Hand-over note after the customer visit

The customer packs camera kits for a large security-equipment manufacturer, which reopens prices every year. They want a motorized pan-tilt wall bracket for bullet cameras, 30,000 a year. It's a cheap product, and price will decide the order.

**Camera.** Up to 1 kg, 160 mm long and 60 mm across, centre of mass 30 mm above its foot. The foot has a 1/4-20 UNC thread at mid-length and, 22 to 36 mm behind it, a locating hole 5.2 mm wide and 7 mm deep. The camera mustn't turn on its screw.

**Movement.** 270 degrees of pan and 70 of tilt, about half of that below level, with every tilt usable at every pan. With the full camera, pan at 10 degrees a second or faster and tilt at 2.5 or faster. It patrols up to eight hours a day. When power fails it keeps its aim; when power returns it finds its position by itself.

**Wall.** Four 4 mm screws on 61.4 x 42.4 mm, as on the customer's fixed brackets. Without the camera, nothing may reach more than 250 mm from the wall. Mass without the lead: 400 g at most.

**Electrics.** 12 V from the camera's own adapter, 3.6 W on average with both axes turning. Pelco-D over RS485 at 9600 baud; installers swap the two data wires, and it has to work either way. One lead leaves along the wall and ends in a 5.5 x 2.1 mm supply socket, a matching plug for the camera and a two-pole data socket of 3.81 mm pitch.

**Surroundings.** Outside walls, in sun and rain, IP54.

**Our side.** The maker moulds and assembles small electrical goods. Its toolroom puts two slides in a mould at most, and assembly is by hand with screwdrivers.

# The design

**What a kilogram asks of a nodding head**

1. **Tilt sets the drive.** I split the tilt into 36 degrees down and 34 up, and put the plate's face 21.6 mm above the tilt axis. With the camera screw at the front of its slot, 42.2 mm ahead, the centre of mass lies 42.2 cos 36 + 51.6 sin 36 = 64.5 mm out. That is 0.63 N m, or 0.64 with the plate.

2. **The arm is sized by its contents.** At the root and at the foot of the ramp the camera bends it to little more than 1 MPa (2.0 N m on a section modulus of about 1,860 mm³ at 30 mm from the wall, where the arm becomes open below). Cast aluminium isn't needed, and at the same wall it would weigh 2.6 times as much. UV-stable ABS, 2.2 mm thick, yields near 40 MPa; its creep, and its twist under a camera turned sideways, have to be worked out.

**Where the two motors go**

3. **In a row.** End block, bulkhead, decoder board, pan motor and bearing tower follow each other inside a 45 x 42 mm arm and the 59 mm cup at its end, which puts the pan axis 170 mm from the wall. A camera turned back 135 degrees needs less than 130 mm at any tilt.

4. **The tilt motor rides in a drum between the plate's cheeks.** Placed in the arm and driving up through the pan axis, it would spare the moving wires, but every pan would also turn the tilt. The price is a lead that must survive 270 degrees.

5. **The pan motor stands beside its axis.** On the axis it would give 0.27 N m/A x 0.14 A = 0.038 N m and block the wires' way. Beside it, 10 teeth drive 58 under the turntable: 5.8:1, 0.20 N m and 11.4 degrees a second.

**Lifting with a cheap stepper**

6. **Two spur stages for tilt.** Both axes use the common 24 mm geared stepper. One stage of 10 to 49 teeth would give 0.05 x 4.9 = 0.24 N m before losses. Stages of 10:40 and 9:49 give 21.8:1, and 0.05 x 21.8 x 0.72 = 0.78 N m at 3.0 degrees a second.

7. **Bipolar 40 ohm coils on regulated current.** The usual 300 ohm unipolar type pulls in 0.029 N m, which makes 0.45 N m at the plate: too little. Tilt runs at 0.185 A.

8. **Steel where the camera hangs.** The sector's teeth carry 0.63 / 0.0147 = 43 N. A hand that slips the motor's clutch puts on 0.11 x 21.8 / 0.0147 = 163 N, nearer 200 with friction. On 3.5 mm of a module 0.6 pinion (form factor about 0.3) the camera alone makes 68 MPa and that hand about 320, so idler and hub are sintered steel, of a grade that has to yield above that. Their bushes are in an acetal gear case and gear plate, which keep the tooth forces out of the ABS drum.

9. **No brake.** The motor's detent of 0.049 N m holds 1.07 N m at the tilt axis. Both axes find zero by running to hard stops, so there are no sensors.

**A head that leans on 11 mm**

10. **Two ball bearings,** 6803 over 6802, with centres 11 mm apart. The camera's moment loads each with 0.63 / 0.011 = 57 N. Plain bushes at friction 0.15 would take 0.14 of the 0.20 N m. If the head leans until the skirt touches the deck 0.5 mm below, dry ABS on ABS can take 0.3 x 0.63 = 0.19 N m or more and stall it. The gap has to be checked against the loaded lean, and widened if it closes.

11. **Seats as moulded.** The outer rings are 0.1 mm tight in the tower; the spindle slips into the inner rings on six narrow parallel lands each. The mould steel has to be fitted to the bearings.

**Turning a wire 270 degrees**

12. **A clock spring.** A slip ring is dear and isn't needed for less than a turn. Twisting the lead straight down would put 270 degrees into the 34 mm from the turntable's top down to the cover's floor. Instead the motor's four wires form a ribbon, 0.9 x 3.9 mm, which comes down the hollow spindle, stands on edge and winds on a reel. About 220 mm lies free, so a sweep changes its curvature by 4.7 / 220 = 0.021 per mm on average, about 0.05% strain across a 0.05 mm strand.

13. **The wire way is 11 x 5.7 mm,** since the 9.8 x 4.5 mm plug must pass.

**Rain**

14. **Overlaps, then drains.** The cap's skirt hangs outside a raised lip. The drum's lid is bedded in silicone, and a greased foam washer closes the hub. What still enters leaves by a 7 mm hole in the deck and a wicked 5 mm drain in the cover. The pan motor ends 3 mm above the cover's rim, and the board is varnished.

**Making, at 30,000 a year**

- ABS shells: moulded with 0.7 degrees of draft on most walls. The body needs one slide; the cap with its drum uses both that are allowed.
- Turntable and spindle collar: glass-filled nylon. Pinions: glass-filled PBT. Gear case, gear plate and idle pivot: acetal.
- Idler and hub: pressed and sintered. The idler's outer journal is turned afterwards, so its pinion punch stays solid.
- Camera plate: 1.2 mm steel from a progressive die. The headed stud is welded in before coating.
- Decoder board: 1.6 mm FR4, varnished after soldering.
- Bought: steppers, bearings, hub pin, foam washer, felt wick, connectors, screws, and a four-core lead with its three ends moulded on.

**Assembly and service**

1. Bond the pinions to the motor shafts. Press the pin into the hub.
2. Stack hub, idler, gear plate and motor on the gear case in plain view; grease and run them.
3. Raise this drive into the cap, slide it 6.2 mm home and screw its feet. Fit the lid.
4. Pass the motor's plug through the turntable and screw that under the cap. Add seal, camera plate and idle pivot.
5. Press the bearings into the body, drop the head in, and screw on the collar. Its screws stand 0.8 mm off centre, so it fits one way only.
6. Fit pan motor, board and grommet. Wind the ribbon at the left stop and plug the leads.
7. Close end block and underside cover.

For service, four screws open the cover to board, pan motor and ribbon. The tilt drive comes out only with the head off.

**Check against the brief**

| Target | Verdict |
|---|---|
| 1 kg, tilt at 2.5 degrees/s | 0.78 N m against 0.64, at 3.0 degrees/s by sum; the motor's torque is scaled from another winding, so to be tested |
| Pan at 10 degrees/s | 11.4 by sum, if the skirt stays clear; to be tested with the same motor |
| 270 and 70 degrees | met: stops at 135 each way, 36 down and 34 up |
| Every tilt at every pan | the plate's nose clears the arm by about 4 mm unloaded; play and creep may take most of that, so to be tested |
| Camera size | met: its tail clears the arm by about 7 mm at full tilt up |
| Camera can't turn | met: 4.8 mm stud, 20.1 to 38.5 mm behind the screw |
| Aim without power | tilt met by sum, 1.07 N m against 0.64; pan has 0.049 x 5.8 = 0.28 N m and no weight to hold, but wind on the camera has to be tested |
| Finds its position | to be tested, by hard stops |
| Eight hours a day | about 220,000 pan cycles a year; the ribbon needs a life test, as do the motors' own gears at 2,900 hours a year, and the tilt motor's warming in its closed drum has to be measured; each full tilt adds 4 K, so the controller needs pauses worked out |
| Wall screws | met: 4.8 mm holes on 61.4 x 42.4 mm |
| 250 mm from the wall | met: about 225 mm |
| 400 g | met by estimate: 320 g |
| 12 V, 3.6 W | coils 1.5 phases x 40 ohm x (0.14² + 0.185²) = 3.2 W and board 0.2 W, before driver losses; no real margin, and coils 20 K warmer add 0.25 W and miss it, so the pan current has to come down; to be measured |
| Pelco-D, swapped wires | the controller tries both polarities; to be tested |
| Lead and its ends | met: 5.5 x 2.1 mm socket and plug, two-pole data socket of 3.81 mm pitch |
| Sun, rain, IP54 | to be tested |
| Two slides, screwdrivers | slides met; besides screws, hand work includes bonding, pressing and winding the ribbon, which the maker still has to be asked about |
| Cheap | not costed, and must be before any offer; the two steel gear parts and two ball bearings are what I'd have to defend |

design.py (build123d, millimetres) builds the pieces and their assembly, and ends with product, the parts list, where each made piece names the folder of its shop programs. Its other words: bodies: what moves as one, the first standing still; joins: how the copies of a body hold; joints: a tree, each at 0 in the pose drawn; stops: copies that meet at the end of a range; couples: gears, screws, belts and cables; cables: drawn only; order: each copy with the way it comes from, and how far; show: about six seconds of the product at work; stands: false if it is held, hung or bolted down; mounted: what a wall, door or bench holds; carries: the load of its use; yearly: how many are made in a year; spec: the ratings, loads, sizes and flows of such a product; drives: what moves each axis; tools: tool points with their payload; tolerances: datums, sizes and fits that matter, by piece. Part 1 of 2:

FILE: design.py
"""Wall-mounted pan-tilt bracket for a bullet camera: 12 V, RS485, 270 degrees of pan and 70 of tilt."""
from math import acos, cos, degrees, radians, sin, tan

from build123d import *


# ---- Mouldings
DRAFT = 0.7
WALL = 2.2
PLAY = 0.15  # a side, between mouldings that sit in each other
LEAD_IN = 0.3
INSIDE_R = 0.8

# ---- Body: origin on the wall in the middle of the flange, the arm along +y
FLANGE_D, FLANGE_DEPTH, FLANGE_FLOOR = 85, 11.2, 8.8
FLANGE_LIFT = 3
WALL_HOLE_D, WALL_HOLE_X, WALL_HOLE_Z = 4.8, 30.7, 21.2
PAD_X, PAD_Z, PAD_R, PAD_Y, PAD_WALL = 23, 14.8, 8.5, 6.4, 1.8
ARM_W, ARM_H, ARM_EDGE_R = 45, 42, 1.5
RAMP_Y, DECK_Z, DECK_T = 124.5, 6, 2
PAN_Y, HEAD_D = 170, 59
POST_D, POST_H, POST_X = 5.3, 5.2, 16
LEDGE_Y, LEDGE_W = 14.5, 1.2
BULKHEAD_Y, BULKHEAD_T = 28, 1.6
GROMMET_D, GROMMET_Z = 11.5, -6
SIDE_RIB_Y, SIDE_RIB_X = (72, 112), 18.4
TRAY_BELOW, TRAY_INSIDE, TRAY_WALL, TRAY_PLAY = 3, 3, 1.6, 0.25  # the cover on the underside
DRAIN_AT, DRAIN_D, DRAIN_SPOUT, WICK_D, WICK_L = (0, PAN_Y + 20), 5, 3.5, 7, 4
CLIP_X, CLIP_Y, CLIP_Z, SLEEVE_D = 16.6, 149, -14, 2.6  # holds the tilt motor's lead
TRAY_ARM_SCREW, TRAY_CUP_SCREW_R, TRAY_BOSS_H, WELL_D = (12, 43), 20.2, 9, 6
BLOCK_W, BLOCK_TOP, BLOCK_STEP_Y, BLOCK_LENGTH, BLOCK_WALL = 34.6, 4.5, 16.6, 26, 2
BLOCK_WINDOW = (28, 5)
BLOCK_SCREW = (11, 13.5)
CABLE_SLOT_X, CABLE_Y = (-18, 1.5), 5.2

# ---- Screws for plastics: thread, length, pilot hole, clearance hole, boss
BIG, BIG_L, BIG_PILOT, BIG_CLEAR, BIG_BOSS = 2.9, 9.5, 2.3, 3.2, 5.8
SMALL, SMALL_L, SMALL_PILOT, SMALL_CLEAR, SMALL_BOSS = 2.2, 8, 1.75, 2.4, 4.4
SHORT_L, SUNK_HEAD_D = 6.5, 4.2

# ---- 24BYJ48 geared stepper: origin on its face, at the shaft
CAN_D, CAN_L, SHAFT_OFFSET = 24, 19, 8
EAR_PITCH, EAR_W, EAR_T, EAR_HOLE = 31, 5.8, 0.8, 3.2
HOOD_W, HOOD_REACH, HOOD_L = 13, 15, 16
PILOT_D, PILOT_H = 9, 1.5
SHAFT_D, SHAFT_END_D, SHAFT_FLATS, SHAFT_L, SHAFT_SHOULDER = 5, 3.5, 2.3, 4.8, 1.8
# The motors are bipolar and run on regulated current. At 0.185 A they have 2.4 times the ampere-turns of the 300 ohm
# unipolar type, which pulls in 0.029 N m at 100 Hz; a quarter of that torque is lost at the running rate.
# A full tilt takes 23 s and warms the can by 4 K
COIL_OHMS, COIL_AMPS = 40, {"pan": 0.14, "tilt": 0.185}
TORQUE_STARTING, TORQUE_RUNNING = 0.35, 0.27  # N m an ampere, at 100 half steps a second and at the running rate
MOTOR_SPEED = 750 * 5.625 / 64  # degrees a second at the running rate, 750 half steps a second, which a ramp leads up to

# ---- Gears: pinions are shifted out and have short tips, wheels are shifted in and have long ones
MODULE, PRESSURE_ANGLE, SHIFT, BACKLASH = 0.6, 20, 0.5, 0.13
PINION_TOOTH, WHEEL_TOOTH = (0.85, 1.4), (1.1, 1.25)  # addendum and dedendum, in modules
PINION_TEETH, PAN_TEETH = 10, 58
PINION_PLAY = 0.1  # on the motor's shaft, filled with epoxy
IDLER_WHEEL_TEETH, IDLER_PINION_TEETH, SECTOR_TEETH, SECTOR_COUNT = 40, 9, 49, 13
# All teeth and journals run in lithium grease, friction 0.15. Tilt loses 5% in each mesh, 10% in the idler's journals,
# 8% in the hub's and 3% at its seal; pan loses 5% in its mesh and as much in the bearings' seals.
EFFICIENCY = {"pan": 0.9, "tilt": 0.72}

# ---- Head: origin on the pan axis at the deck, +x toward the camera's front, +y the gear side
PAN_TRAVEL, PAN_POSE = 270, 76.7
CAP_GAP, CAP_H, CAP_INSIDE, CAP_WALL, CAP_DRAFT, CAP_CROWN, CAP_EDGE_R = 0.5, 15.3, 14, 1.8, 2, 0.6, 0.8
TILT_Z = 35
UPPER_BORE, UPPER_D, UPPER_TOP = 17, 26, 0  # 6803-2RS
LOWER_BORE, LOWER_D, LOWER_TOP = 15, 24, -11  # 6802-2RS
BEARING_W, INNER_RING_T, RING_GAP, RING_SHOULDER = 5, 1.45, 0.25, 1.1
SEAT_L = 3  # the tower's seats are parallel this far from their shoulders, and drafted beyond
JOURNAL_DRAFT, LAND_COUNT, LAND_ANGLE, LAND_H = 1.5, 6, 12, 0.1
BEARING_PRESS, SPINDLE_PLAY, SPINDLE_FLOAT = 0.1, 0.03, 0.1  # the outer rings are fast, the spindle slips in
SEAT_BAND, LAND_BAND = (-0.08, 0.07), (-0.09, 0.03)  # on the diameters of the tower's seats and the spindle's lands
TOWER_WALL, TOWER_RIB = 2.2, (1.4, 11)
LIP_R, LIP_H = (25.5, 26.9), 2.8
TABLE_R, TABLE_Z, TABLE_WEB, TABLE_NOTCH = 27.2, (3.6, 5.2), 2.6, (1.3, 6)
TABLE_SCREW_R, TABLE_SCREW_ANGLES, TABLE_RIB, KEY_W = 22.5, (90, 210, 330), (1.3, 6), 2
TABLE_PAD_D, TABLE_PAD_Z, TABLE_WELL_D = 7, (5.5, 7), 4.7
WIRE_WAY, DAM_T, DAM_H = (11, 5.7), 1.1, 1.8  # passes the motor's plug
SPINDLE_END, SPINDLE_SCREW_Y, SPINDLE_THREAD = -17, 5.1, 7
SPINDLE_SCREW_X = 0.8  # off centre, so that the collar fits one way only
SPINDLE_POCKET_R, SPINDLE_POCKET_Y, COLLAR_T = 6.8, 4.4, 1.6
PAN_TEETH_Z, PAN_RIM_R = 0.4, 14.6
LUG_ANGLE, STOP_ANGLE, STOP_R, STOP_H, STOP_CLEAR = 30, 15, (21.2, 24.2), 3, 0.6

# ---- Clock spring: the tilt motor's lead is a ribbon, which stands on edge and winds on a reel under the spindle
WIRE_D, RIBBON_PITCH, RIBBON_L, WIRE_BEND = 0.9, 1, 320, 3  # 28 AWG of 40 x 0.05 strands, in PVC for 105 C
CUFF_T, CUFF_L, LEAD_PINCH = 1.6, 4, 0.3  # cuff and sleeve are shrunk onto the lead, and pinched in the reel's slit and the body's fork
REEL_H, REEL_WALL, SLIT_X, JAW_Y, LEAD_EDGE_R = 4.7, 1.1, -4.7, 3.6, 0.4
COIL_R, COIL_TURNS, COIL_EXIT = 13.4, 2, 10  # outer end: its radius, the whole turns before it, and its angle on the arm
COIL_RIB_R, COIL_RIB_T = (7.5, 24), 1.1
GUARD_R, GUARD_T, GUARD_ANGLE, GUARD_H = 13, 1.2, 70, 9.5

# ---- Drum: origin on the tilt axis, +x forward, +y up, +z toward the idle side
TILT_DOWN, TILT_UP, TILT_POSE = 36, 34, 8.4  # the loaded plate's nose clears the arm at both pan stops
DRUM_R, DRUM_HALF, DRUM_WALL = 17.3, 16.4, 1.6
# The neck's hollow, (x, z). It holds the idler, so its foot stands out a little beside the cheek
NECK = [(-15.2, -5), (-14.9, -9.6), (-6.5, -14.8), (2.3, -14.8), (11.1, -10.6), (11.2, -6.8), (14.2, -6.8), (15.2, -5.8)]
SHOULDER_Z = -5.6  # where the neck meets the full width round the motor
JOURNAL_D, HUB_PLAY, IDLER_JOURNAL_D, JOURNAL_PLAY, END_PLAY = 19, 0.2, 3, 0.06, 0.3
STUB_D, STUB_L, STUB_PRESS = 4, 12, 0.02
SECTOR_BACK, HUB_BACK, PUNCH_FLAT = -10, -11, 0.15
SEAL_R, SEAL_T, SEAL_GROOVE = (11, 12.8), 1.4, 0.6  # foam, squeezed by three tenths
TILT_STOP_ANGLE, TILT_STOP_BRACE, TILT_STOP_Z = 9, 28, -10.6
IDLER_Z = (-15.5, -13.5, -9.2, -6.5, -4.7)  # outer journal, pinion, wheel, inner journal, end
IDLER_ROOT_R, IDLER_EDGE = 0.3, 0.1  # at the shoulder and the end of the outer journal
IDLER_BEARING, PINION_BEARING, MOTOR_TURN = -97, 45, 43  # tilt axis to idler, idler to motor shaft, and can to shaft
TILT_MOTOR_FACE, GEAR_PLATE_T, GEAR_PLATE_X, LUG_R = -4.5, 1.7, 14.3, 3.1
CASE_T, CASE_D, CASE_STEM, IDLER_BOSS_D = 1.2, 21.6, 8.4, 5.6
PILLARS, PILLAR_D, PILLAR_SOCKET = [(7, 10), (-15.4, -24.6)], 4.6, 0.6
FOOT_X, FOOT_Y, FOOT_Z, FOOT_W = (-21.2, 19.2), (-27.4, -25.6), -1.6, 5.8
SLIDE_HOME = 6.2  # the tilt drive rises into the drum this far behind its place
LID_SCREW_Y, LID_LIP = 13.3, (0.9, 1.8)
HATCH_HALF, HATCH_END, CURB_T, APRON_Y = 15.1, 21, 1, (-19.4, -18.8, -17.8)  # apron: skirt, underside, top
TAB_W, TAB_SCREW_Z, TAB_END = 6, 24.8, 27.2
PIVOT_D, PIVOT_FLANGE_D, PIVOT_FLANGE_T, PIVOT_SEAT, PIVOT_SCREW_Y, PIVOT_THREAD = 10, 15, 1.8, 0.6, 2.8, 4.6

# ---- Camera plate: origin on the tilt axis, +x forward, +y the gear side
SHEET, BEND_R = 1.21, 1
CHEEK_INSIDE, PLATE_TOP, PLATE_FRONT, PLATE_REAR = 16.8, 21.6, 48, -10.5
LOBE_R, NOSE_Z, NOSE_R, SWEEP_R, CORNER_R = 17.3, 15, 1.5, 49, 0.7
CHEEK_SCREW_X, CHEEK_SCREW, CHEEK_SCREW_L, CHEEK_CLEAR = 6.75, 3, 6, 3.4
SLOT_X, SLOT_W = (20.3, 45.7), 7  # takes a 1/4-20 UNC camera screw, with 6.8 left under the coat
CAMERA_KG, CAMERA_RISE = 1, 30  # a bullet camera, and the height of its centre of mass over the plate
STUD_X, STUD_D, STUD_H = 3.7, 4.8, 5.5
STUD_HEAD = (7.5, 1.5)

# ---- Decoder board: origin in its middle, +y toward the head
BOARD_W, BOARD_L, BOARD_T, BOARD_R = 34, 66, 1.6, 2
BOARD_Y, BOARD_Z = 87, 11.8
BOARD_HOLE, BOARD_HOLE_D = (13, 29), 2.7
PH_PITCH, PH_DEPTH, PH_HEIGHT, PH_HOLE = 2, 4.5, 6, 0.75  # JST PH
INPUT_POLES, MOTOR_POLES = 5, 4
SOCKETS = {"input": (0, -25, INPUT_POLES), "pan": (7, 23.5, MOTOR_POLES), "tilt": (-7, 23.5, MOTOR_POLES)}  # x, y, poles
PLUG_TOP = 8.3

# ---- Pigtail
TRUNK_D, BRANCH_D = 5.2, 3.5
BARREL_D, BARREL_BORE, BARREL_L = 5.5, 2.1, 9.5  # 5.5 x 2.1 DC connector
DC_PLUG_D, DC_PLUG_L, DC_SOCKET_D, DC_SOCKET_L = 9.2, 30, 12, 42
DC_SOCKET_NECK = (11, 4.5)
DATA_SOCKET, DATA_RELIEF_L, DATA_PITCH = (8.8, 12.5, 19), 9.5, 3.81  # two-pole pluggable terminal
SPLITTER, SPLITTER_TAIL, BRANCH_PITCH = (20.5, 17.5, 8.5), 11, 4.6

# ---- Sizes that follow from those above
ARM_TOP = ARM_H / 2
CEILING_Z = ARM_TOP - WALL
TRAY_TOP, TRAY_BOTTOM = -ARM_TOP + TRAY_INSIDE, -ARM_TOP - TRAY_BELOW
PAN_CENTRES = MODULE * (PAN_TEETH + PINION_TEETH) / 2
PAN_CAN_Y = PAN_Y - PAN_CENTRES - SHAFT_OFFSET
DRUM_INSIDE = DRUM_HALF - DRUM_WALL
SECTOR_HALF = SECTOR_COUNT * 180 / SECTOR_TEETH
SECTOR_MIDDLE = IDLER_BEARING + (TILT_DOWN - TILT_UP) / 2
CASE_FACE, GEAR_PLATE_FACE = CASE_T - DRUM_INSIDE, TILT_MOTOR_FACE - GEAR_PLATE_T
TOWER_END = LOWER_TOP - BEARING_W
REEL_R, REEL_TOP, SLIT_W = LOWER_BORE / 2 + RING_SHOULDER, SPINDLE_END - COLLAR_T, CUFF_T - LEAD_PINCH
PAN_RATIO = PAN_TEETH / PINION_TEETH
TILT_RATIO = IDLER_WHEEL_TEETH / PINION_TEETH * SECTOR_TEETH / IDLER_PINION_TEETH


def polar(r, angle):
    return Vector(r * cos(radians(angle)), r * sin(radians(angle)))


def slope(length, angle=DRAFT):
    return abs(length) * tan(radians(angle))


IDLER_AT = polar(MODULE * (SECTOR_TEETH + IDLER_PINION_TEETH) / 2, IDLER_BEARING)
TILT_SHAFT_AT = IDLER_AT + polar(MODULE * (IDLER_WHEEL_TEETH + PINION_TEETH) / 2, PINION_BEARING)
TILT_CAN_AT = TILT_SHAFT_AT - polar(SHAFT_OFFSET, MOTOR_TURN)
UPPER_EAR, LOWER_EAR = (TILT_CAN_AT + polar(EAR_PITCH / 2, MOTOR_TURN + turn) for turn in (90, -90))
FOOT_SCREWS = [(x, -FOOT_Z) for x in FOOT_X]  # in the head's coordinates
PAN_SHAFT_AT = (0, PAN_Y - PAN_CENTRES)
PAN_EARS = [(side * EAR_PITCH / 2, PAN_CAN_Y) for side in (1, -1)]
TABLE_SCREWS = [polar(TABLE_SCREW_R, angle) for angle in TABLE_SCREW_ANGLES]
SPINDLE_SCREWS = [(SPINDLE_SCREW_X, side * SPINDLE_SCREW_Y) for side in (1, -1)]
JAW_ANGLE = degrees(acos((SLIT_X + SLIT_W / 2 + WIRE_BEND) / (REEL_R - WIRE_BEND)))
JAW_AT = polar(REEL_R - WIRE_BEND, JAW_ANGLE)  # centre of the round that leads from the slit onto the reel
CHEEK_SCREWS = [(side * CHEEK_SCREW_X, 0) for side in (1, -1)]
BLOCK_SCREWS = [(side * BLOCK_SCREW[0], BLOCK_SCREW[1]) for side in (1, -1)]
BOARD_SCREWS = [(side * BOARD_HOLE[0], BOARD_Y + side * BOARD_HOLE[1]) for side in (1, -1)]
BOARD_PEGS = [(-x, y) for x, y in BOARD_SCREWS]
TRAY_BOSSES = [  # places, and the height of the ceiling that they hang from
    ([(side * TRAY_ARM_SCREW[0], TRAY_ARM_SCREW[1]) for side in (1, -1)], CEILING_Z),
    ([Vector(0, PAN_Y) + polar(TRAY_CUP_SCREW_R, angle) for angle in (45, 135)], DECK_Z - DECK_T),
]
DRUM_PLANE = Plane.XZ.shift_origin((0, 0, TILT_Z))  # the drum's coordinates in the head's


def across_arm(y):
    """The plane at y from the wall, with x to the right and z up; its normal points at the wall."""
    return Plane.XZ.offset(-y)


# ---- Features that many pieces share
def rounds(places, d, start, end, plane=Plane.XY, draft=DRAFT, mode=Mode.ADD):
    """Bosses or cored holes: d across at start, narrowing by the draft toward end."""
    way = plane.z_dir if end > start else -plane.z_dir
    for place in places:
        foot = Plane(plane.from_local_coords(Vector(place) + Vector(0, 0, start)), x_dir=plane.x_dir, z_dir=way)
        length = abs(end - start)
        add(Solid.make_cone(d / 2, d / 2 - slope(length, draft), length, foot) if draft else Solid.make_cylinder(d / 2, length, foot), mode=mode)


def holes(places, d, start, end, plane=Plane.XY, draft=0):
    rounds(places, d, start, end, plane, draft, Mode.SUBTRACT)


def pilot_holes(places, d, mouth, end, plane=Plane.XY):
    """Cored holes for tapping screws, d across at half their depth."""
    holes(places, d + slope(end - mouth), mouth, end, plane, DRAFT)


def lead_in(places, d, mouth, way, plane=Plane.XY, size=LEAD_IN):
    """A 45 degree chamfer at the mouth of a hole that runs along way (+1 or -1)."""
    holes(places, d + 2 * size, mouth, mouth + way * size, plane, 45)


def drafted(outline, length, plane, mode=Mode.ADD):
    """A sketch raised from a plane, narrowing by the draft."""
    add(plane * Solid.extrude_taper(outline.face(), (0, 0, length), DRAFT), mode=mode)


def rib(at, angle, size, depth):
    """A rib that hangs from a ceiling; size runs along and across the direction of angle."""
    with BuildSketch(mode=Mode.PRIVATE) as root:
        Rectangle(*size)
    drafted(root.sketch, depth, Plane(at, x_dir=polar(1, angle), z_dir=(0, 0, -1)))


def turned(profile, at=(0, 0, 0), mode=Mode.ADD):
    """A ring or spigot round z from its (radius, z) corners."""
    with BuildSketch(Plane(at, x_dir=(1, 0, 0), z_dir=(0, -1, 0))) as section:
        Polygon(*profile, align=None)
    revolve(section.sketch, Axis(at, (0, 0, 1)), mode=mode)


def wedge(radii, start, end):
    """The piece of a ring between two angles."""
    with BuildSketch() as outline:
        with BuildLine():
            outer, inner = (CenterArc((0, 0), r, start, end - start) for r in reversed(radii))
            Line(inner @ 0, outer @ 0)
            Line(inner @ 1, outer @ 1)
        make_face()
    return outline.sketch


def tooth_radii(teeth, shift):
    """Root and tip."""
    addendum, dedendum = PINION_TOOTH if shift > 0 else WHEEL_TOOTH
    return MODULE * (teeth / 2 + shift - dedendum), MODULE * (teeth / 2 + shift + addendum)


def gear(teeth, shift):
    """Involute teeth with one tooth on +x; a pinion's flanks run straight below the base circle."""
    pitch_r, pressure = MODULE * teeth / 2, radians(PRESSURE_ANGLE)
    base_r, (root_r, tip_r) = pitch_r * cos(pressure), tooth_radii(teeth, shift)
    thickness = MODULE * (radians(90) + 2 * shift * tan(pressure)) - BACKLASH / 2

    def half_angle(r):
        roll = acos(min(base_r / r, 1))
        return degrees(thickness / (2 * pitch_r) + tan(pressure) - pressure - tan(roll) + roll)

    start_r = base_r if shift > 0 else root_r
    flank = (root_r, start_r, (start_r + tip_r) / 2, tip_r)
    with BuildSketch() as outline:
        with BuildLine():
            for k in range(teeth):
                middle = 360 * k / teeth
                rising, falling = ([polar(r, middle + side * half_angle(r)) for r in flank] for side in (-1, 1))
                for points in (rising, falling):
                    ThreePointArc(*points[1:])
                    if start_r > root_r:
                        Line(*points[:2])
                Line(rising[-1], falling[-1])
                Line(falling[0], polar(root_r, middle + 360 / teeth - half_angle(root_r)))
        make_face()
    return outline.sketch


def tooth_lead_in(teeth, shift, face, way):
    """Bevels the ends of the teeth at the face that enters the mesh; the teeth run along way (+1 or -1) from there."""
    tip_r = tooth_radii(teeth, shift)[1]
    turned([(tip_r - 0.6, face), (tip_r + 0.3, face), (tip_r + 0.3, face + way * 0.45)], mode=Mode.SUBTRACT)


def meshed(angle, teeth, bearing, other_teeth):
    """The angle of a gear that lies at this bearing from a gear which stands at angle."""
    return bearing + 180 + 180 / other_teeth - (angle - bearing) * teeth / other_teeth


def flatted(d, flats):
    """A round with two flats, which face +y and -y."""
    with BuildSketch() as outline:
        Circle(d / 2)
        Rectangle(2 * d, flats, mode=Mode.INTERSECT)
    return outline.sketch


# ---- Body
def underside(inset):
    """The opening under arm and cup, inset from the outside of their walls."""
    start = BULKHEAD_Y + BULKHEAD_T + inset - WALL
    with BuildSketch() as outline:
        with Locations((0, (start + PAN_Y) / 2)):
            Rectangle(ARM_W + 2 * slope(ARM_H) - 2 * inset, PAN_Y - start)
        with Locations((0, PAN_Y)):
            Circle(HEAD_D / 2 + slope(ARM_TOP + DECK_Z) - inset)
        fillet(outline.vertices().group_by(Axis.Y)[0], 5 - inset)
        fillet(outline.vertices().filter_by_position(Axis.Y, RAMP_Y, PAN_Y - 1), 1 + inset)
    return outline.sketch


def over_ramp(ramp_y, top, deck):
    """Seen from the side: the room over the 45 degree ramp and the deck."""
    with BuildSketch(Plane.YZ) as outline:
        Polygon((ramp_y - 2, top + 2), (ramp_y + top - deck, deck), (PAN_Y + HEAD_D, deck), (PAN_Y + HEAD_D, top + 2), align=None)
    return outline.sketch


def body_room(inset=WALL):
    """The hollow of arm and cup, which is open below."""
    with BuildPart() as room:
        extrude(Pos(0, 0, -ARM_TOP) * underside(inset), ARM_H - inset, taper=DRAFT)
        extrude(over_ramp(RAMP_Y - 0.4 * inset, ARM_TOP - inset, DECK_Z - inset * DECK_T / WALL), HEAD_D, both=True, mode=Mode.SUBTRACT)
        fillet([e for e in room.faces().sort_by(Axis.Z)[-1].edges() if e.center().Y < RAMP_Y - 5], INSIDE_R)
    return room.part


def flange_corner(inset):
    """The corner of the flange round one wall screw, seen from the wall."""
    x, z = PAD_X + inset, PAD_Z + inset
    with BuildSketch() as outline:
        Polygon((x, z), (FLANGE_D, z), (FLANGE_D, FLANGE_D), (x + slope(FLANGE_D - z, -DRAFT), FLANGE_D), align=None)
        fillet(outline.vertices().sort_by_distance((0, 0, 0))[0], PAD_R - inset)
    return outline.sketch


def four_ways(part):
    pair = [part, part.mirror(Plane.YZ)]
    return [*pair, *(p.mirror(Plane.XY) for p in pair)]


def flange_front():
    """Seen from the side: the flange, whose front leans back above and below the parting."""
    reach = FLANGE_D
    with BuildSketch(Plane.YZ) as outline:
        Polygon((0, -reach), (FLANGE_DEPTH - slope(reach - ARM_TOP), -reach), (FLANGE_DEPTH, -ARM_TOP), (FLANGE_DEPTH - slope(reach + ARM_TOP), reach), (0, reach), align=None)
    return outline.sketch


def screw_pockets():
    floor = Pos(0, PAD_Y + PAD_WALL + slope(WALL_HOLE_Z), 0) * Rot(DRAFT, 0, 0) * (Plane.XZ * flange_corner(PAD_WALL))
    return four_ways(Solid.extrude(floor.face(), (0, FLANGE_DEPTH, 0)))


def make_body():
    with BuildPart() as flange:
        rounds([(0, 0)], FLANGE_D, 0, -FLANGE_DEPTH - 1, Plane.XZ, 0)
        extrude(flange_front(), FLANGE_D, both=True, mode=Mode.INTERSECT)

    with BuildPart() as recess:  # the dish behind the flange, with a pad under each screw pocket
        rounds([(0, 0)], FLANGE_D - 2 * WALL, 0, -FLANGE_FLOOR, Plane.XZ, 1)
        pad = Solid.extrude_taper((across_arm(FLANGE_FLOOR) * flange_corner(0)).face(), (0, PAD_Y - FLANGE_FLOOR, 0), 2)
        add(four_ways(pad), mode=Mode.SUBTRACT)

    with BuildPart() as body:
        # Arm, with its ramp down to the deck
        with BuildSketch(across_arm(FLANGE_FLOOR)):
            Trapezoid(ARM_W + 2 * slope(ARM_H), ARM_H, 90 - DRAFT)
        extrude(amount=FLANGE_FLOOR - PAN_Y)
        extrude(over_ramp(RAMP_Y, ARM_TOP, DECK_Z), HEAD_D, both=True, mode=Mode.SUBTRACT)
        fillet(body.edges().filter_by(Axis.X).filter_by_position(Axis.Y, RAMP_Y - 1, PAN_Y - 1), 2 * ARM_EDGE_R)
        fillet([e for e in body.edges() if e.center().Z > DECK_Z - 0.1 and abs(e.center().X) > 1 and FLANGE_DEPTH < e.center().Y < PAN_Y - 1], ARM_EDGE_R)
        # Cup
        rounds([(0, PAN_Y)], HEAD_D + 2 * slope(ARM_TOP + DECK_Z), -ARM_TOP, DECK_Z)
        # Flange, with four screw pockets at its rim
        add(flange.part)
        add(screw_pockets(), mode=Mode.SUBTRACT)
        add(recess.part, mode=Mode.SUBTRACT)
        holes([(sx * WALL_HOLE_X, sz * WALL_HOLE_Z) for sx in (1, -1) for sz in (1, -1)], WALL_HOLE_D, 0, -FLANGE_DEPTH, Plane.XZ)
        # Notch in the rim and mouth of the arm, which take the end block
        with BuildSketch(Plane.XZ):
            with Locations((0, -FLANGE_D / 2)):
                Rectangle(BLOCK_W + 2 * PLAY + 2 * slope(FLANGE_FLOOR), FLANGE_D / 4)
        extrude(amount=-FLANGE_FLOOR, taper=DRAFT, mode=Mode.SUBTRACT)
        for start, end, ledge in ((FLANGE_FLOOR, LEDGE_Y, 0), (LEDGE_Y, BULKHEAD_Y, LEDGE_W)):
            with BuildSketch(across_arm(start)):
                RectangleRounded(ARM_W - 2 * WALL + 0.4 - 2 * ledge, ARM_H - 2 * WALL + 0.2 - 2 * slope(start - FLANGE_FLOOR), 1.5)
            extrude(amount=start - end, taper=DRAFT, mode=Mode.SUBTRACT)
        # Hollow, bulkhead and ribs
        add(body_room(), mode=Mode.SUBTRACT)
        holes([(0, GROMMET_Z)], GROMMET_D, -BULKHEAD_Y, -BULKHEAD_Y - 2 * BULKHEAD_T, Plane.XZ)
        lead_in([(0, GROMMET_Z)], GROMMET_D, -BULKHEAD_Y, -1, Plane.XZ)
        rounds(BLOCK_SCREWS, BIG_BOSS, -BULKHEAD_Y, -BLOCK_STEP_Y - BLOCK_WALL, Plane.XZ)
        pilot_holes(BLOCK_SCREWS, BIG_PILOT, -BLOCK_STEP_Y - BLOCK_WALL, -BULKHEAD_Y, Plane.XZ)
        with BuildSketch(Plane.XY.offset(CEILING_Z + 1)):
            with Locations(*[(side * (SIDE_RIB_X + 1.4), y) for side in (1, -1) for y in SIDE_RIB_Y]):
                Rectangle(3.6, 2)
        extrude(amount=TRAY_TOP - CEILING_Z - 1, taper=DRAFT)
        # Bosses for the underside cover and the board
        for places, ceiling in TRAY_BOSSES:
            rounds(places, BIG_BOSS, ceiling, ceiling - TRAY_BOSS_H)
            pilot_holes(places, BIG_PILOT, ceiling - TRAY_BOSS_H, ceiling)
        rounds(BOARD_SCREWS, SMALL_BOSS + 0.4, CEILING_Z, BOARD_Z)
        pilot_holes(BOARD_SCREWS, SMALL_PILOT, BOARD_Z, CEILING_Z + 0.4)
        rounds(BOARD_PEGS, 3.9, CEILING_Z, BOARD_Z)
        rounds(BOARD_PEGS, BOARD_HOLE_D - 0.2, BOARD_Z, BOARD_Z - BOARD_T - 0.8, draft=3)
        # The two posts are the blind ends of the pan motor's screw bosses
        rounds([(side * POST_X, PAN_CAN_Y) for side in (1, -1)], POST_D + 0.1, DECK_Z - 1, DECK_Z + POST_H)
        fillet([e for e in body.edges().filter_by(GeomType.CIRCLE) if abs(e.arc_center.Z - DECK_Z - POST_H) < 0.01], 0.5)
        pilot_holes(PAN_EARS, SMALL_PILOT, DECK_Z - DECK_T, DECK_Z + POST_H - 0.95)
        # Bearing tower with a shoulder for each outer ring, and its ribs
        deck = (0, PAN_Y, DECK_Z)
        turned([(0, -DECK_T), (UPPER_D / 2 + TOWER_WALL, -DECK_T), (LOWER_D / 2 + TOWER_WALL, TOWER_END), (0, TOWER_END)], deck)
        thick, deep = TOWER_RIB
        for angle, reach in ((0, HEAD_D / 2 - 1), (45, TRAY_CUP_SCREW_R - 2), (135, TRAY_CUP_SCREW_R - 2), (180, HEAD_D / 2 - 1)):
            rib(Vector(deck) + polar(reach / 2, angle) - (0, 0, DECK_T), angle, (reach, thick), min(deep, reach / 2.2))
        upper, lower = ((d - BEARING_PRESS) / 2 for d in (UPPER_D, LOWER_D))
        flare, floor = slope(BEARING_W - SEAT_L), UPPER_TOP - BEARING_W
        turned([(0, UPPER_TOP), (upper + flare + LEAD_IN, UPPER_TOP), (upper + flare, UPPER_TOP - LEAD_IN), (upper, floor + SEAT_L), (upper, floor), (upper - RING_SHOULDER, floor),
                (lower - RING_SHOULDER, LOWER_TOP), (lower, LOWER_TOP), (lower, LOWER_TOP - SEAT_L), (lower + flare, TOWER_END + LEAD_IN), (lower + flare + LEAD_IN, TOWER_END),
                (0, TOWER_END)], deck, Mode.SUBTRACT)
        # Seat of the pan motor's pilot, which sets the gears' distance, and the deck's drain
        holes([PAN_SHAFT_AT], PILOT_D + 0.05, DECK_Z - DECK_T, DECK_Z)
        lead_in([PAN_SHAFT_AT], PILOT_D + 0.05, DECK_Z - DECK_T, 1)
        holes([DRAIN_AT], WICK_D, DECK_Z - DECK_T, DECK_Z)
        # Labyrinth lip, and a pan stop on each side of the pinion
        turned([(LIP_R[0], 0), (LIP_R[1], 0), (LIP_R[1] - 0.2, LIP_H), (LIP_R[0] + 0.2, LIP_H)], deck)
        stop = (PAN_TRAVEL + LUG_ANGLE) / 2
        for start in (90 + stop, 90 - stop - STOP_ANGLE):
            extrude(Pos(deck) * wedge(STOP_R, start, start + STOP_ANGLE), STOP_H, dir=(0, 0, 1))
        # Forked rib that pinches the tilt motor's lead
        clip_end = CLIP_Z - SLEEVE_D
        rib(Vector(CLIP_X + 0.6, CLIP_Y, DECK_Z - DECK_T), 0, (8.4, 1.6), DECK_Z - DECK_T - clip_end)
        with BuildSketch(across_arm(CLIP_Y)):
            with Locations((CLIP_X, clip_end)):
                SlotCenterToCenter(2 * SLEEVE_D, SLEEVE_D - LEAD_PINCH, rotation=90)
                Rectangle(SLEEVE_D, SLEEVE_D, rotation=45)
        extrude(amount=1, both=True, mode=Mode.SUBTRACT)
    return body.part


def make_underside_cover():
    """A shallow tray that closes arm and cup from below."""
    with BuildPart() as cover:
        extrude(Pos(0, 0, TRAY_TOP) * underside(WALL + TRAY_PLAY), TRAY_BOTTOM - TRAY_TOP, taper=DRAFT)
        fillet(cover.edges().group_by(Axis.Z)[0], 2)
        extrude(Pos(0, 0, TRAY_TOP) * underside(WALL + TRAY_PLAY + TRAY_WALL), TRAY_BOTTOM + TRAY_WALL - TRAY_TOP, taper=2, mode=Mode.SUBTRACT)
        fillet(cover.faces().filter_by(Plane.XY).sort_by(Axis.Z)[1].edges(), INSIDE_R / 2)
        chamfer(cover.faces().sort_by(Axis.Z)[-1].outer_wire().edges(), 0.4)
        # Four ribs carry the clock spring over the wet floor, and a guard keeps it off the pan motor
        floor = TRAY_BOTTOM + TRAY_WALL
        with BuildSketch(Plane((0, PAN_Y, floor))):
            with PolarLocations(sum(COIL_RIB_R) / 2, 4, 45):
                SlotOverall(COIL_RIB_R[1] - COIL_RIB_R[0], COIL_RIB_T)
        extrude(amount=TRAY_TOP - floor, taper=DRAFT)
        fillet(cover.edges(Select.LAST).group_by(Axis.Z)[-1], LEAD_EDGE_R)
        with BuildSketch(Plane((0, PAN_CAN_Y, floor))):
            with BuildLine(mode=Mode.PRIVATE):
                guard = CenterArc((0, 0), GUARD_R, 90 - GUARD_ANGLE / 2, GUARD_ANGLE)
            SlotArc(guard, GUARD_T)
        extrude(amount=GUARD_H, taper=DRAFT)
        fillet(cover.edges(Select.LAST).group_by(Axis.Z)[-1], LEAD_EDGE_R)
        for places, ceiling in TRAY_BOSSES:
            top = ceiling - TRAY_BOSS_H
            mouth = WELL_D + 2 * slope(top - TRAY_BOTTOM)
            rounds(places, mouth + 2.4, TRAY_BOTTOM + 1, top)
            holes(places, mouth, TRAY_BOTTOM, top - TRAY_WALL, draft=DRAFT)
            holes(places, BIG_CLEAR, top - TRAY_WALL, top)
        # Drain: a sump under the floor, which holds the wick
        spout = TRAY_BOTTOM - DRAIN_SPOUT
        rounds([DRAIN_AT], WICK_D + 2 * TRAY_WALL, TRAY_BOTTOM, spout, draft=2)
        holes([DRAIN_AT], WICK_D - 0.3, floor, floor - WICK_L, draft=DRAFT)
        lead_in([DRAIN_AT], WICK_D - 0.3, floor, -1)
        holes([DRAIN_AT], DRAIN_D, floor, spout)
    return cover.part


def block_outline(top, inset):
    """Seen from the wall: the end block, whose underside completes the flange's rim."""
    with BuildSketch() as outline:
        Circle(FLANGE_D / 2 - inset)
        with Locations((0, top - inset)):
            Rectangle(BLOCK_W - 2 * inset, FLANGE_D, align=(Align.CENTER, Align.MAX), mode=Mode.INTERSECT)
        fillet(outline.vertices().group_by(Axis.Y)[-1], 0.6)
    return outline.sketch


def block_step():
    """Seen from the side: what the flange and the arm's floor take from the end block."""
    face, floor = FLANGE_FLOOR - 0.1, -CEILING_Z + 2 * PLAY
    with BuildSketch(Plane.YZ) as outline:
        Polygon((face, -FLANGE_D), (FLANGE_D, -FLANGE_D), (FLANGE_D, floor + slope(FLANGE_D - face, 1)), (face, floor), align=None)
    return outline.sketch


def cable_slot():
    left, right = CABLE_SLOT_X
    with BuildPart() as slot:
        with BuildSketch(Plane.XY.offset(-FLANGE_D / 2 - 1)):
            Polygon((left, BLOCK_WALL + 0.4), (right, BLOCK_WALL + 0.4), (right + 0.5, FLANGE_DEPTH), (left - 0.5, FLANGE_DEPTH), align=None)
        extrude(amount=7)
    return slot.part


def make_end_block():
    """Closes the arm toward the wall and leads the cable up from the rim."""
    with BuildPart() as block:
        extrude(Plane.XZ * block_outline(BLOCK_TOP, 0), -BLOCK_LENGTH, taper=-DRAFT)
        with BuildSketch(across_arm(BLOCK_STEP_Y)):
            with Locations((0, BLOCK_TOP - 1)):
                Rectangle(BLOCK_W + 2 * slope(BLOCK_STEP_Y), CEILING_Z - 0.4 - BLOCK_TOP + 1, align=(Align.CENTER, Align.MIN))
        extrude(amount=BLOCK_STEP_Y - BLOCK_LENGTH, taper=-DRAFT)
        # Hollow, and the step that lies on the arm's floor
        extrude(across_arm(BLOCK_WALL) * block_outline(BLOCK_TOP, BLOCK_WALL), BLOCK_WALL - BLOCK_LENGTH, taper=-DRAFT, mode=Mode.SUBTRACT)
        with BuildSketch(across_arm(BLOCK_STEP_Y + BLOCK_WALL)):
            with Locations((0, 0)):
                Rectangle(BLOCK_W - 2 * BLOCK_WALL + 2 * slope(BLOCK_STEP_Y), CEILING_Z - 1.8, align=(Align.CENTER, Align.MIN))
        extrude(amount=BLOCK_STEP_Y + BLOCK_WALL - BLOCK_LENGTH, taper=-DRAFT, mode=Mode.SUBTRACT)
        extrude(block_step(), BLOCK_W, both=True, mode=Mode.SUBTRACT)
        # Window for wiring through the wall
        with BuildSketch(across_arm(BLOCK_STEP_Y)):
            with Locations((0, BLOCK_TOP + 0.6)):
                RectangleRounded(*BLOCK_WINDOW, 0.8, align=(Align.CENTER, Align.MIN))
        extrude(amount=-BLOCK_WALL, mode=Mode.SUBTRACT)
        # Cable slot and screw holes
        add(cable_slot(), mode=Mode.SUBTRACT)
        holes(BLOCK_SCREWS, BIG_CLEAR, -BLOCK_STEP_Y, -BLOCK_STEP_Y - BLOCK_WALL, Plane.XZ)
    return block.part


# ---- Pan joint
def wire_way(margin=0):
    """The slot through the spindle, between its two screws."""
    with BuildSketch() as outline:
        RectangleRounded(WIRE_WAY[0] + 2 * margin, WIRE_WAY[1] + 2 * margin, 1.6 + margin)
    return outline.sketch


def make_turntable():
    """Carries the cap: a disc with the pan wheel, the stop lug and the hollow spindle, whose shoulder stands on the upper bearing."""
    under, top = TABLE_Z
    upper, lower = ((bore - SPINDLE_PLAY) / 2 for bore in (UPPER_BORE, LOWER_BORE))
    tip, shoulder, mouth = lower - LAND_H - slope(LOWER_TOP - SPINDLE_END, JOURNAL_DRAFT), upper + RING_SHOULDER, top + DAM_H
    flare = slope(mouth - SPINDLE_END)
    with BuildPart() as table:
        # Pan wheel, disc and spindle
        extrude(Pos(0, 0, PAN_TEETH_Z) * gear(PAN_TEETH, -SHIFT), under - PAN_TEETH_Z, dir=(0, 0, 1))
        tooth_lead_in(PAN_TEETH, -SHIFT, PAN_TEETH_Z, 1)
        turned([(0, PAN_TEETH_Z), (PAN_RIM_R, PAN_TEETH_Z), (PAN_RIM_R - 0.1, TABLE_WEB - 0.6), (PAN_RIM_R - 0.7, TABLE_WEB), (0, TABLE_WEB)], mode=Mode.SUBTRACT)
        turned([(0, SPINDLE_END), (tip, SPINDLE_END), (lower - LAND_H, LOWER_TOP), (upper - LAND_H - slope(BEARING_W, JOURNAL_DRAFT), UPPER_TOP - BEARING_W),
                (upper - LAND_H, UPPER_TOP), (shoulder, UPPER_TOP), (shoulder + 0.1, TABLE_WEB - 0.8), (shoulder + 0.9, TABLE_WEB), (shoulder + 0.9, under),
                (TABLE_R, under), (TABLE_R, top - 0.5), (TABLE_R - 0.5, top), (0, top)])
        # The drafted journals carry six parallel lands each, which the bearings' inner rings sit on
        for r, start, end in ((upper, UPPER_TOP, UPPER_TOP - BEARING_W), (lower, UPPER_TOP - BEARING_W, SPINDLE_END)):
            with BuildSketch(Plane.XZ, mode=Mode.PRIVATE) as section:
                Polygon((r - 1, start), (r - 1, end), (r - LEAD_IN, end), (r, end + LEAD_IN), (r, start), align=None)
            land = Solid.revolve(section.sketch.face(), LAND_ANGLE, Axis.Z)
            with PolarLocations(0, LAND_COUNT, -LAND_ANGLE / 2):
                add(land)
        extrude(Pos(0, 0, STOP_CLEAR) * wedge(STOP_R, -LUG_ANGLE / 2, LUG_ANGLE / 2), under - STOP_CLEAR, dir=(0, 0, 1))
        # Wire way, with a closed dam round its rounded mouth, and the pockets that core the spindle
        extrude(Pos(0, 0, top) * wire_way(flare + DAM_T), DAM_H)
        extrude(Pos(0, 0, mouth) * wire_way(flare), SPINDLE_END - mouth, taper=DRAFT, mode=Mode.SUBTRACT)
        fillet(table.faces().sort_by(Axis.Z)[-1].inner_wires()[0].edges(), 0.6)
        with BuildSketch(Plane.XY.offset(top)) as pockets:
            Circle(SPINDLE_POCKET_R)
            Rectangle(UPPER_BORE, 2 * SPINDLE_POCKET_Y, mode=Mode.SUBTRACT)
            fillet(pockets.vertices(), INSIDE_R)
        extrude(amount=SPINDLE_END + SPINDLE_THREAD + 1.5 - top, taper=DRAFT, mode=Mode.SUBTRACT)
        pilot_holes(SPINDLE_SCREWS, SMALL_PILOT, SPINDLE_END, SPINDLE_END + SPINDLE_THREAD)
        # Wells for the cap's screws, whose heads pass over the pinion
        rounds(TABLE_SCREWS, TABLE_PAD_D, top, TABLE_PAD_Z[1], draft=2)
        holes(TABLE_SCREWS, TABLE_WELL_D, under, TABLE_PAD_Z[0])
        holes(TABLE_SCREWS, SMALL_CLEAR, *TABLE_PAD_Z)
        # Hollow under the idler's wheel, the notch for the cap's key, and two that let water off the rim
        holes([(IDLER_AT.X, 0)], 2 * tooth_radii(IDLER_WHEEL_TEETH, -SHIFT)[1] + 1.6, IDLER_Z[2] - 0.6, IDLER_Z[3] + 0.6, DRUM_PLANE.shift_origin((0, 0, TILT_Z + IDLER_AT.Y)))
        for angle, width in ((180, KEY_W + 2 * PLAY), (30, TABLE_NOTCH[1]), (290, TABLE_NOTCH[1])):
            with PolarLocations(TABLE_R, 1, angle):
                Box(2 * TABLE_NOTCH[0], width, 4 * top, mode=Mode.SUBTRACT)
    return table.part


def reel():
    """A ring round the collar's screws, whose ends turn in as the two jaws of a slit."""
    inner_jaw, outer_jaw = SLIT_X + SLIT_W / 2, SLIT_X - SLIT_W / 2
    with BuildSketch() as outline:
        with BuildLine():
            for inset, end in ((0, degrees(acos(outer_jaw / REEL_R))), (REEL_WALL, 90 + degrees(acos(JAW_Y / (REEL_R - REEL_WALL))))):
                Line((inner_jaw + inset, JAW_Y), (inner_jaw + inset, JAW_AT.Y))
                CenterArc(JAW_AT, WIRE_BEND - inset, 180, JAW_ANGLE - 180)
                ring = CenterArc((0, 0), REEL_R - inset, JAW_ANGLE, end - JAW_ANGLE - 360)
                Line(ring @ 1, (outer_jaw, JAW_Y))
            Line((inner_jaw, JAW_Y), (inner_jaw + REEL_WALL, JAW_Y))
        make_face()
        fillet([v for v in outline.vertices() if v.X < SLIT_X or v.Y < JAW_Y + 0.1], LEAD_EDGE_R)
    return outline.sketch


def make_spindle_collar():
    """Caps the spindle under the lower bearing's inner ring, so that the head can't lift, and holds the clock spring's inner end."""
    top, under = TOWER_END - SPINDLE_FLOAT, REEL_TOP
    with BuildPart() as collar:
        rounds([(0, 0)], 2 * REEL_R, top, under, draft=0)
        holes([(0, 0)], LOWER_BORE + 0.05, top, SPINDLE_END)
        lead_in([(0, 0)], LOWER_BORE + 0.05, top, -1)
        extrude(Pos(0, 0, under) * wire_way(), COLLAR_T, mode=Mode.SUBTRACT)
        fillet(collar.faces().sort_by(Axis.Z)[0].inner_wires()[0].edges(), 0.6)
        holes(SPINDLE_SCREWS, SMALL_CLEAR, under, SPINDLE_END)
        # Reel, with a lead-in along its slit
        extrude(Pos(0, 0, under) * reel(), REEL_H, dir=(0, 0, -1), taper=DRAFT)
        with BuildSketch(Plane.XZ.offset(-JAW_Y)):
            with Locations((SLIT_X, under - REEL_H)):
                RegularPolygon(SLIT_W / 2 + slope(REEL_H) + LEAD_IN, 4)
        extrude(amount=JAW_Y - REEL_R, mode=Mode.SUBTRACT)
    return collar.part


def make_pinion():
    """Slips onto either motor, since its thin glass-filled rim bears no press: the flats carry the torque, and epoxy keeps it on."""
    width = SHAFT_L - SHAFT_SHOULDER
    with BuildPart() as pinion:
        extrude(gear(PINION_TEETH, SHIFT), width, dir=(0, 0, 1))
        extrude(flatted(SHAFT_END_D + PINION_PLAY, SHAFT_FLATS + PINION_PLAY), width, mode=Mode.SUBTRACT)
        chamfer(pinion.faces().sort_by(Axis.Z)[0].inner_wires()[0].edges(), LEAD_IN)
        tooth_lead_in(PINION_TEETH, SHIFT, width, -1)
    return pinion.part


# ---- Cap with the tilt drum
def arch(r, foot):
    """The drum seen from its lid: round above the axis, with legs that spread by the draft."""
    with BuildSketch() as outline:
        with BuildLine():
            arc = CenterArc((0, 0), r, DRAFT, 180 - 2 * DRAFT)
            half = (arc @ 0).X + slope((arc @ 0).Y - foot)
            Polyline(arc @ 1, (-half, foot), (half, foot), arc @ 0)
        make_face()
    return outline.sketch

def drum_solid(inset, foot):
    """The drum or its hollow: full width round the motor, narrow-necked round the gears, and drafted toward the lid."""
    r, full = DRUM_R - inset, DRUM_INSIDE - SHOULDER_Z + DRUM_WALL - inset
    with BuildPart() as drum:
        drafted(arch(r, foot), full, Plane((0, -DRUM_INSIDE, TILT_Z), x_dir=(-1, 0, 0), z_dir=(0, 1, 0)))
        rounds([(0, 0)], 2 * (r - slope(full)), DRUM_INSIDE - full, inset - DRUM_HALF, DRUM_PLANE)
        with BuildSketch(Plane.XY.offset(TILT_Z + foot)):
            Polygon(*[(x, -z) for x, z in reversed(NECK)], (NECK[-1][0], -NECK[0][1]), align=None)
            if inset < DRUM_WALL:
                offset(amount=DRUM_WALL - inset)
        extrude(amount=-foot)
    return drum.part


def hatch(margin, top):
    """What lies round the hatch behind the drum, seen from the lid: it narrows by the draft and has two round corners."""
    with BuildPart() as block:
        with BuildSketch(mode=Mode.PRIVATE) as root:
            with Locations((0, top)):
                Rectangle(2 * (HATCH_HALF + margin), 3, align=(Align.CENTER, Align.MAX))
        drafted(root.sketch, HATCH_END + margin - DRUM_INSIDE, Plane.XY.offset(DRUM_INSIDE))
        fillet(block.edges().group_by(Axis.Z)[-1].sort_by(SortBy.LENGTH)[:2], margin)
    return block.part


def hatch_opening():
    with BuildSketch(Plane.XY.offset(CAP_INSIDE)) as outline:
        with Locations((0, -DRUM_INSIDE)):
            Rectangle(2 * HATCH_HALF, HATCH_END - DRUM_INSIDE, align=(Align.CENTER, Align.MAX))
    return outline.sketch


def make_cap():
    r = HEAD_D / 2
    top_r = r - slope(CAP_H - CAP_GAP, CAP_DRAFT)
    roof = Vector(0, 0, CAP_INSIDE)
    with BuildPart() as cap:
        with BuildSketch(Plane.XZ) as section:
            with BuildLine():
                Polyline((0, CAP_H + CAP_CROWN), (0, CAP_GAP), (r, CAP_GAP), (top_r, CAP_H))
                TangentArc((0, CAP_H + CAP_CROWN), (top_r, CAP_H), tangent=(1, 0))
            make_face()
            fillet(section.vertices().sort_by_distance((top_r, CAP_H, 0))[0], CAP_EDGE_R)
        revolve(axis=Axis.Z)
        add(drum_solid(0, CAP_INSIDE - TILT_Z))
        # Unbroken curb under the lid's apron, and the seat of its tab
        add(DRUM_PLANE * hatch(CURB_T, APRON_Y[1]))
        with Locations((0, -TAB_END, TILT_Z + APRON_Y[0])):
            Box(TAB_W, TAB_END - HATCH_END, 1, align=(Align.CENTER, Align.MIN, Align.MAX))
        holes([(0, 0)], 2 * (r - CAP_WALL), CAP_GAP, CAP_INSIDE, draft=CAP_DRAFT)
        fillet(cap.faces().filter_by(Plane.XY).filter_by_position(Axis.Z, CAP_INSIDE - 0.01, CAP_INSIDE + 0.01).edges(), INSIDE_R)
        # The drum's hollow, and the hatch through which the back of the tilt motor rises
        add(drum_solid(DRUM_WALL, CAP_INSIDE - TILT_Z - 1), mode=Mode.SUBTRACT)
        extrude(hatch_opening(), 3, mode=Mode.SUBTRACT)
        # Seat of the gear case, the seal's rebate and the groove for the idler's boss
        holes([(0, 0)], CASE_D + 0.05, -DRUM_HALF, -DRUM_INSIDE, DRUM_PLANE)
        lead_in([(0, 0)], CASE_D + 0.05, -DRUM_INSIDE, -1, DRUM_PLANE)
        holes([(0, 0)], 2 * SEAL_R[1] + 0.2, -DRUM_HALF, SEAL_GROOVE - DRUM_HALF, DRUM_PLANE)
        with BuildSketch(DRUM_PLANE.offset(-DRUM_INSIDE)):
            with Locations((IDLER_AT.X, IDLER_AT.Y - IDLER_BOSS_D / 2)):
                SlotCenterToCenter(IDLER_BOSS_D, IDLER_BOSS_D + 2 * PLAY, rotation=90)
        extrude(amount=IDLER_Z[0] - 0.05 + DRUM_INSIDE, mode=Mode.SUBTRACT)
        # Tilt stops with their braces, and the bosses of the lid's screws
        reach, inner = SECTOR_HALF + (TILT_DOWN + TILT_UP) / 2, CASE_D / 2 + 0.4
        for radii, span in (((inner + 1, DRUM_R - DRUM_WALL + 0.5), TILT_STOP_ANGLE), ((inner, inner + DRUM_WALL), TILT_STOP_BRACE)):
            for start in (IDLER_BEARING + reach, IDLER_BEARING - reach - span):
                extrude(DRUM_PLANE.offset(-DRUM_INSIDE) * wedge(radii, start, start + span), TILT_STOP_Z + DRUM_INSIDE, dir=(0, -1, 0))
        boss_end = DRUM_INSIDE - LID_LIP[1]
        rounds([(0, LID_SCREW_Y)], SMALL_BOSS + 0.2, -DRUM_INSIDE, boss_end, DRUM_PLANE, 0.5)
        with BuildSketch(mode=Mode.PRIVATE) as web:
            with Locations((0, LID_SCREW_Y)):
                Rectangle(3.2, 3, align=(Align.CENTER, Align.MIN))
        drafted(web.sketch, DRUM_INSIDE + boss_end, DRUM_PLANE.offset(-DRUM_INSIDE))
        pilot_holes([(0, LID_SCREW_Y)], SMALL_PILOT, boss_end, boss_end - SMALL_L, DRUM_PLANE)
        rounds([(0, -TAB_SCREW_Z)], SMALL_BOSS, CAP_INSIDE, TILT_Z + APRON_Y[2] - SMALL_L)
        rib(roof + polar(TABLE_R, -90), -90, (2, 2), 4)
        pilot_holes([(0, -TAB_SCREW_Z)], SMALL_PILOT, TILT_Z + APRON_Y[2] - SMALL_L, TILT_Z + APRON_Y[0])
        # Bosses for the tilt drive's feet, and bosses and key for the turntable
        for places, end in ((FOOT_SCREWS, TILT_Z + FOOT_Y[1]), (TABLE_SCREWS, TABLE_PAD_Z[1])):
            rounds(places, SMALL_BOSS + 0.2, CAP_INSIDE, end)
            pilot_holes(places, SMALL_PILOT, end, CAP_INSIDE + 0.6)
        thick, long = TABLE_RIB
        for angle in TABLE_SCREW_ANGLES:
            rib(roof + polar(TABLE_SCREW_R + SMALL_PILOT + long / 2 - 1.5, angle), angle, (long - 2, thick), CAP_INSIDE - TABLE_PAD_Z[1] - 0.5)
        key = CAP_INSIDE - TABLE_Z[0] + 0.5
        rib(roof + polar(TABLE_R, 180), 0, (2.4, KEY_W + 2 * slope(key)), key)
    return cap.part


# ---- Tilt joint, in the drum's coordinates
def make_drum_lid():
    """Closes the drum on the idle side and the hatch behind it. Lip and apron overlap the whole joint, which is bedded in silicone."""
    skirt, under, top = APRON_Y
    lip_r, (lip_t, lip_l) = DRUM_R - DRUM_WALL - PLAY, LID_LIP
    with BuildPart() as lid:
        # Apron, whose skirt comes down outside the curb, with its forked screw tab
        add(hatch(2 * CURB_T + PLAY, top))
        with BuildSketch(mode=Mode.PRIVATE) as root:
            with Locations((0, top)):
                Rectangle(TAB_W, 3, align=(Align.CENTER, Align.MAX))
        drafted(root.sketch, TAB_END - DRUM_INSIDE, Plane.XY.offset(DRUM_INSIDE))
        extrude(Pos(0, 0, DRUM_INSIDE) * arch(DRUM_R, skirt), DRUM_WALL, dir=(0, 0, 1))
        add(hatch(CURB_T + PLAY, under), mode=Mode.SUBTRACT)
        split(bisect_by=Plane((0, skirt, TAB_SCREW_Z), z_dir=(0, 1, -slope(1))))
        with BuildSketch(Plane.XZ.offset(-skirt + 1)):
            with Locations((0, TAB_END)):
                SlotCenterToCenter(2 * (TAB_END - TAB_SCREW_Z), SMALL_CLEAR, rotation=90)
        extrude(amount=-4, mode=Mode.SUBTRACT)
        # Lip, unbroken from one foot over the crown to the other, with the pad of the upper screw
        with BuildSketch(Plane.XY.offset(DRUM_INSIDE)):
            add(arch(lip_r, under))
            add(arch(lip_r - lip_t, skirt), mode=Mode.SUBTRACT)
            with Locations((0, LID_SCREW_Y)):
                SlotCenterToCenter(2, SMALL_BOSS + 0.4, rotation=90)
            add(arch(lip_r, under), mode=Mode.INTERSECT)
        extrude(amount=lip_l, dir=(0, 0, -1))
        chamfer(lid.faces().sort_by(Axis.Z)[0].edges().sort_by(SortBy.LENGTH)[-1], LEAD_IN)
        holes([(0, LID_SCREW_Y)], SMALL_CLEAR, DRUM_HALF, DRUM_INSIDE - lip_l)
        lead_in([(0, LID_SCREW_Y)], SMALL_CLEAR, DRUM_HALF, -1, size=(SUNK_HEAD_D - SMALL_CLEAR) / 2 + 0.1)
        # Seat and blind screw boss of the idle pivot
        holes([(0, 0)], PIVOT_D + 0.1, DRUM_HALF, DRUM_HALF - PIVOT_SEAT)
        rounds([(0, PIVOT_SCREW_Y)], SMALL_BOSS + 0.2, DRUM_INSIDE, DRUM_INSIDE - PIVOT_THREAD - 1)
        pilot_holes([(0, PIVOT_SCREW_Y)], SMALL_PILOT, DRUM_HALF, DRUM_INSIDE - PIVOT_THREAD)
    return lid.part


def make_gear_case():
    """The outer half of the gearbox: the bushes of hub and idler in one moulding, and three pillars for the gear plate."""
    x, half, rear = IDLER_AT.X, CASE_STEM / 2, Vector(PILLARS[1])
    with BuildPart() as case:
        with BuildSketch(Plane.XY.offset(-DRUM_INSIDE)):
            Circle(CASE_D / 2)
            Polygon(polar(CASE_D / 2 - 0.1, -159), (x - half, -13.6), (x - half, LOWER_EAR.Y), (x + half, LOWER_EAR.Y), (x + half, -14.8), polar(CASE_D / 2 - 0.1, -37), align=None)
            for start, end in ((rear, LOWER_EAR), (Vector(PILLARS[0]) / 2, Vector(PILLARS[0]))):
                SlotCenterPoint((start + end) / 2, end, PILLAR_D)
        extrude(amount=CASE_T, dir=(0, 0, 1))
        rounds([(0, 0)], CASE_D, -DRUM_INSIDE, -DRUM_HALF, draft=0)
        chamfer(case.edges().group_by(Axis.Z)[0], LEAD_IN)
        rounds([IDLER_AT], IDLER_BOSS_D, -DRUM_INSIDE, IDLER_Z[0], draft=10)
        for place, d, end in (((0, 0), JOURNAL_D + HUB_PLAY, -DRUM_HALF), (IDLER_AT, IDLER_JOURNAL_D + JOURNAL_PLAY, IDLER_Z[0])):
            holes([place], d, CASE_FACE, end)
        lead_in([IDLER_AT], IDLER_JOURNAL_D + JOURNAL_PLAY, CASE_FACE, -1, size=IDLER_ROOT_R)
        for places, end in ((PILLARS, GEAR_PLATE_FACE + PILLAR_SOCKET), ([LOWER_EAR], GEAR_PLATE_FACE)):
            rounds(places, PILLAR_D, CASE_FACE, end)
            pilot_holes(places, SMALL_PILOT, end, CASE_FACE)
    return case.part


def make_gear_plate():
    """The inner half of the gearbox: seats of the motor's pilot, the hub's pin and the idler in one moulding, and two forked feet."""
    side, bottom = GEAR_PLATE_X - LUG_R, FOOT_Y[0] + LUG_R
    with BuildPart() as plate:
        with BuildSketch(Plane.XY.offset(GEAR_PLATE_FACE)):
            Polygon(PILLARS[0], UPPER_EAR, (-side, bottom), (side, bottom), (side, -3), align=None)
            offset(amount=LUG_R)
            with Locations(PILLARS[1]):
                Circle(LUG_R)
            with Locations((LOWER_EAR.X, LOWER_EAR.Y - 0.8)):
                Circle(LUG_R)
            with Locations((sum(FOOT_X) / 2, sum(FOOT_Y) / 2)):
                Rectangle(FOOT_X[1] - FOOT_X[0] + FOOT_W, FOOT_Y[1] - FOOT_Y[0])
        extrude(amount=GEAR_PLATE_T, dir=(0, 0, 1))
        with BuildSketch(Plane.XZ.offset(-FOOT_Y[1])):
            with Locations(*[(x, TILT_MOTOR_FACE) for x in FOOT_X]):
                Rectangle(FOOT_W, 2 * (FOOT_Z - TILT_MOTOR_FACE), align=(Align.CENTER, Align.MIN))
            with Locations(*[(x, FOOT_Z + FOOT_W / 2) for x in FOOT_X]):
                SlotCenterToCenter(FOOT_W, SMALL_CLEAR, rotation=90, mode=Mode.SUBTRACT)
        extrude(amount=FOOT_Y[1] - FOOT_Y[0])
        # Bushes
        stub_seat = HUB_BACK + END_PLAY
        rounds([(0, 0)], STUB_D + 3.2, GEAR_PLATE_FACE, stub_seat)
        rounds([IDLER_AT], IDLER_BOSS_D, GEAR_PLATE_FACE, IDLER_Z[3] + 0.1, draft=10)
        for place, d, mouth in (((0, 0), STUB_D, stub_seat), (IDLER_AT, IDLER_JOURNAL_D, IDLER_Z[3] + 0.1)):
            holes([place], d + JOURNAL_PLAY, mouth, TILT_MOTOR_FACE)
        lead_in([(0, 0)], STUB_D + JOURNAL_PLAY, stub_seat, 1)
        holes([TILT_SHAFT_AT], PILOT_D + 0.05, GEAR_PLATE_FACE, TILT_MOTOR_FACE)
        lead_in([TILT_SHAFT_AT], PILOT_D + 0.05, TILT_MOTOR_FACE, -1)
        # Boss for the motor's upper ear, and the sockets that locate the plate on two of the pillars
        rounds([UPPER_EAR], SMALL_BOSS + 0.1, GEAR_PLATE_FACE, SECTOR_BACK + END_PLAY)
        holes([UPPER_EAR], SMALL_PILOT, TILT_MOTOR_FACE, SECTOR_BACK)
        socket = PILLAR_D - 2 * slope(GEAR_PLATE_FACE - CASE_FACE) + 0.03
        holes(PILLARS, socket, GEAR_PLATE_FACE, GEAR_PLATE_FACE + PILLAR_SOCKET)
        lead_in(PILLARS, socket, GEAR_PLATE_FACE, 1, size=0.2)
        holes([*PILLARS, LOWER_EAR], SMALL_CLEAR, GEAR_PLATE_FACE, TILT_MOTOR_FACE)
    return plate.part


def pressed_end(d, face, way):
    """The corners of a sintered journal's end: its chamfer ends in a flat, so that the punch has no feather edge."""
    r, back = d / 2, face + way * LEAD_IN
    return [(0, face), (r - PUNCH_FLAT - LEAD_IN, face), (r - PUNCH_FLAT, back), (r, back)]


def idler_blank(stock=0):
    """As pressed: wheel, inner journal, and a pinion whose teeth run to the end, so that its punch is solid."""
    start, _, wheel, back, end = IDLER_Z
    with BuildPart() as blank:
        extrude(Pos(0, 0, wheel) * gear(IDLER_WHEEL_TEETH, -SHIFT), back - wheel, dir=(0, 0, 1))
        extrude(Pos(0, 0, wheel) * gear(IDLER_PINION_TEETH, SHIFT), wheel - start + stock, dir=(0, 0, -1))
        turned([(0, back), (IDLER_JOURNAL_D / 2, back), *reversed(pressed_end(IDLER_JOURNAL_D, end, -1))])
    return blank.part
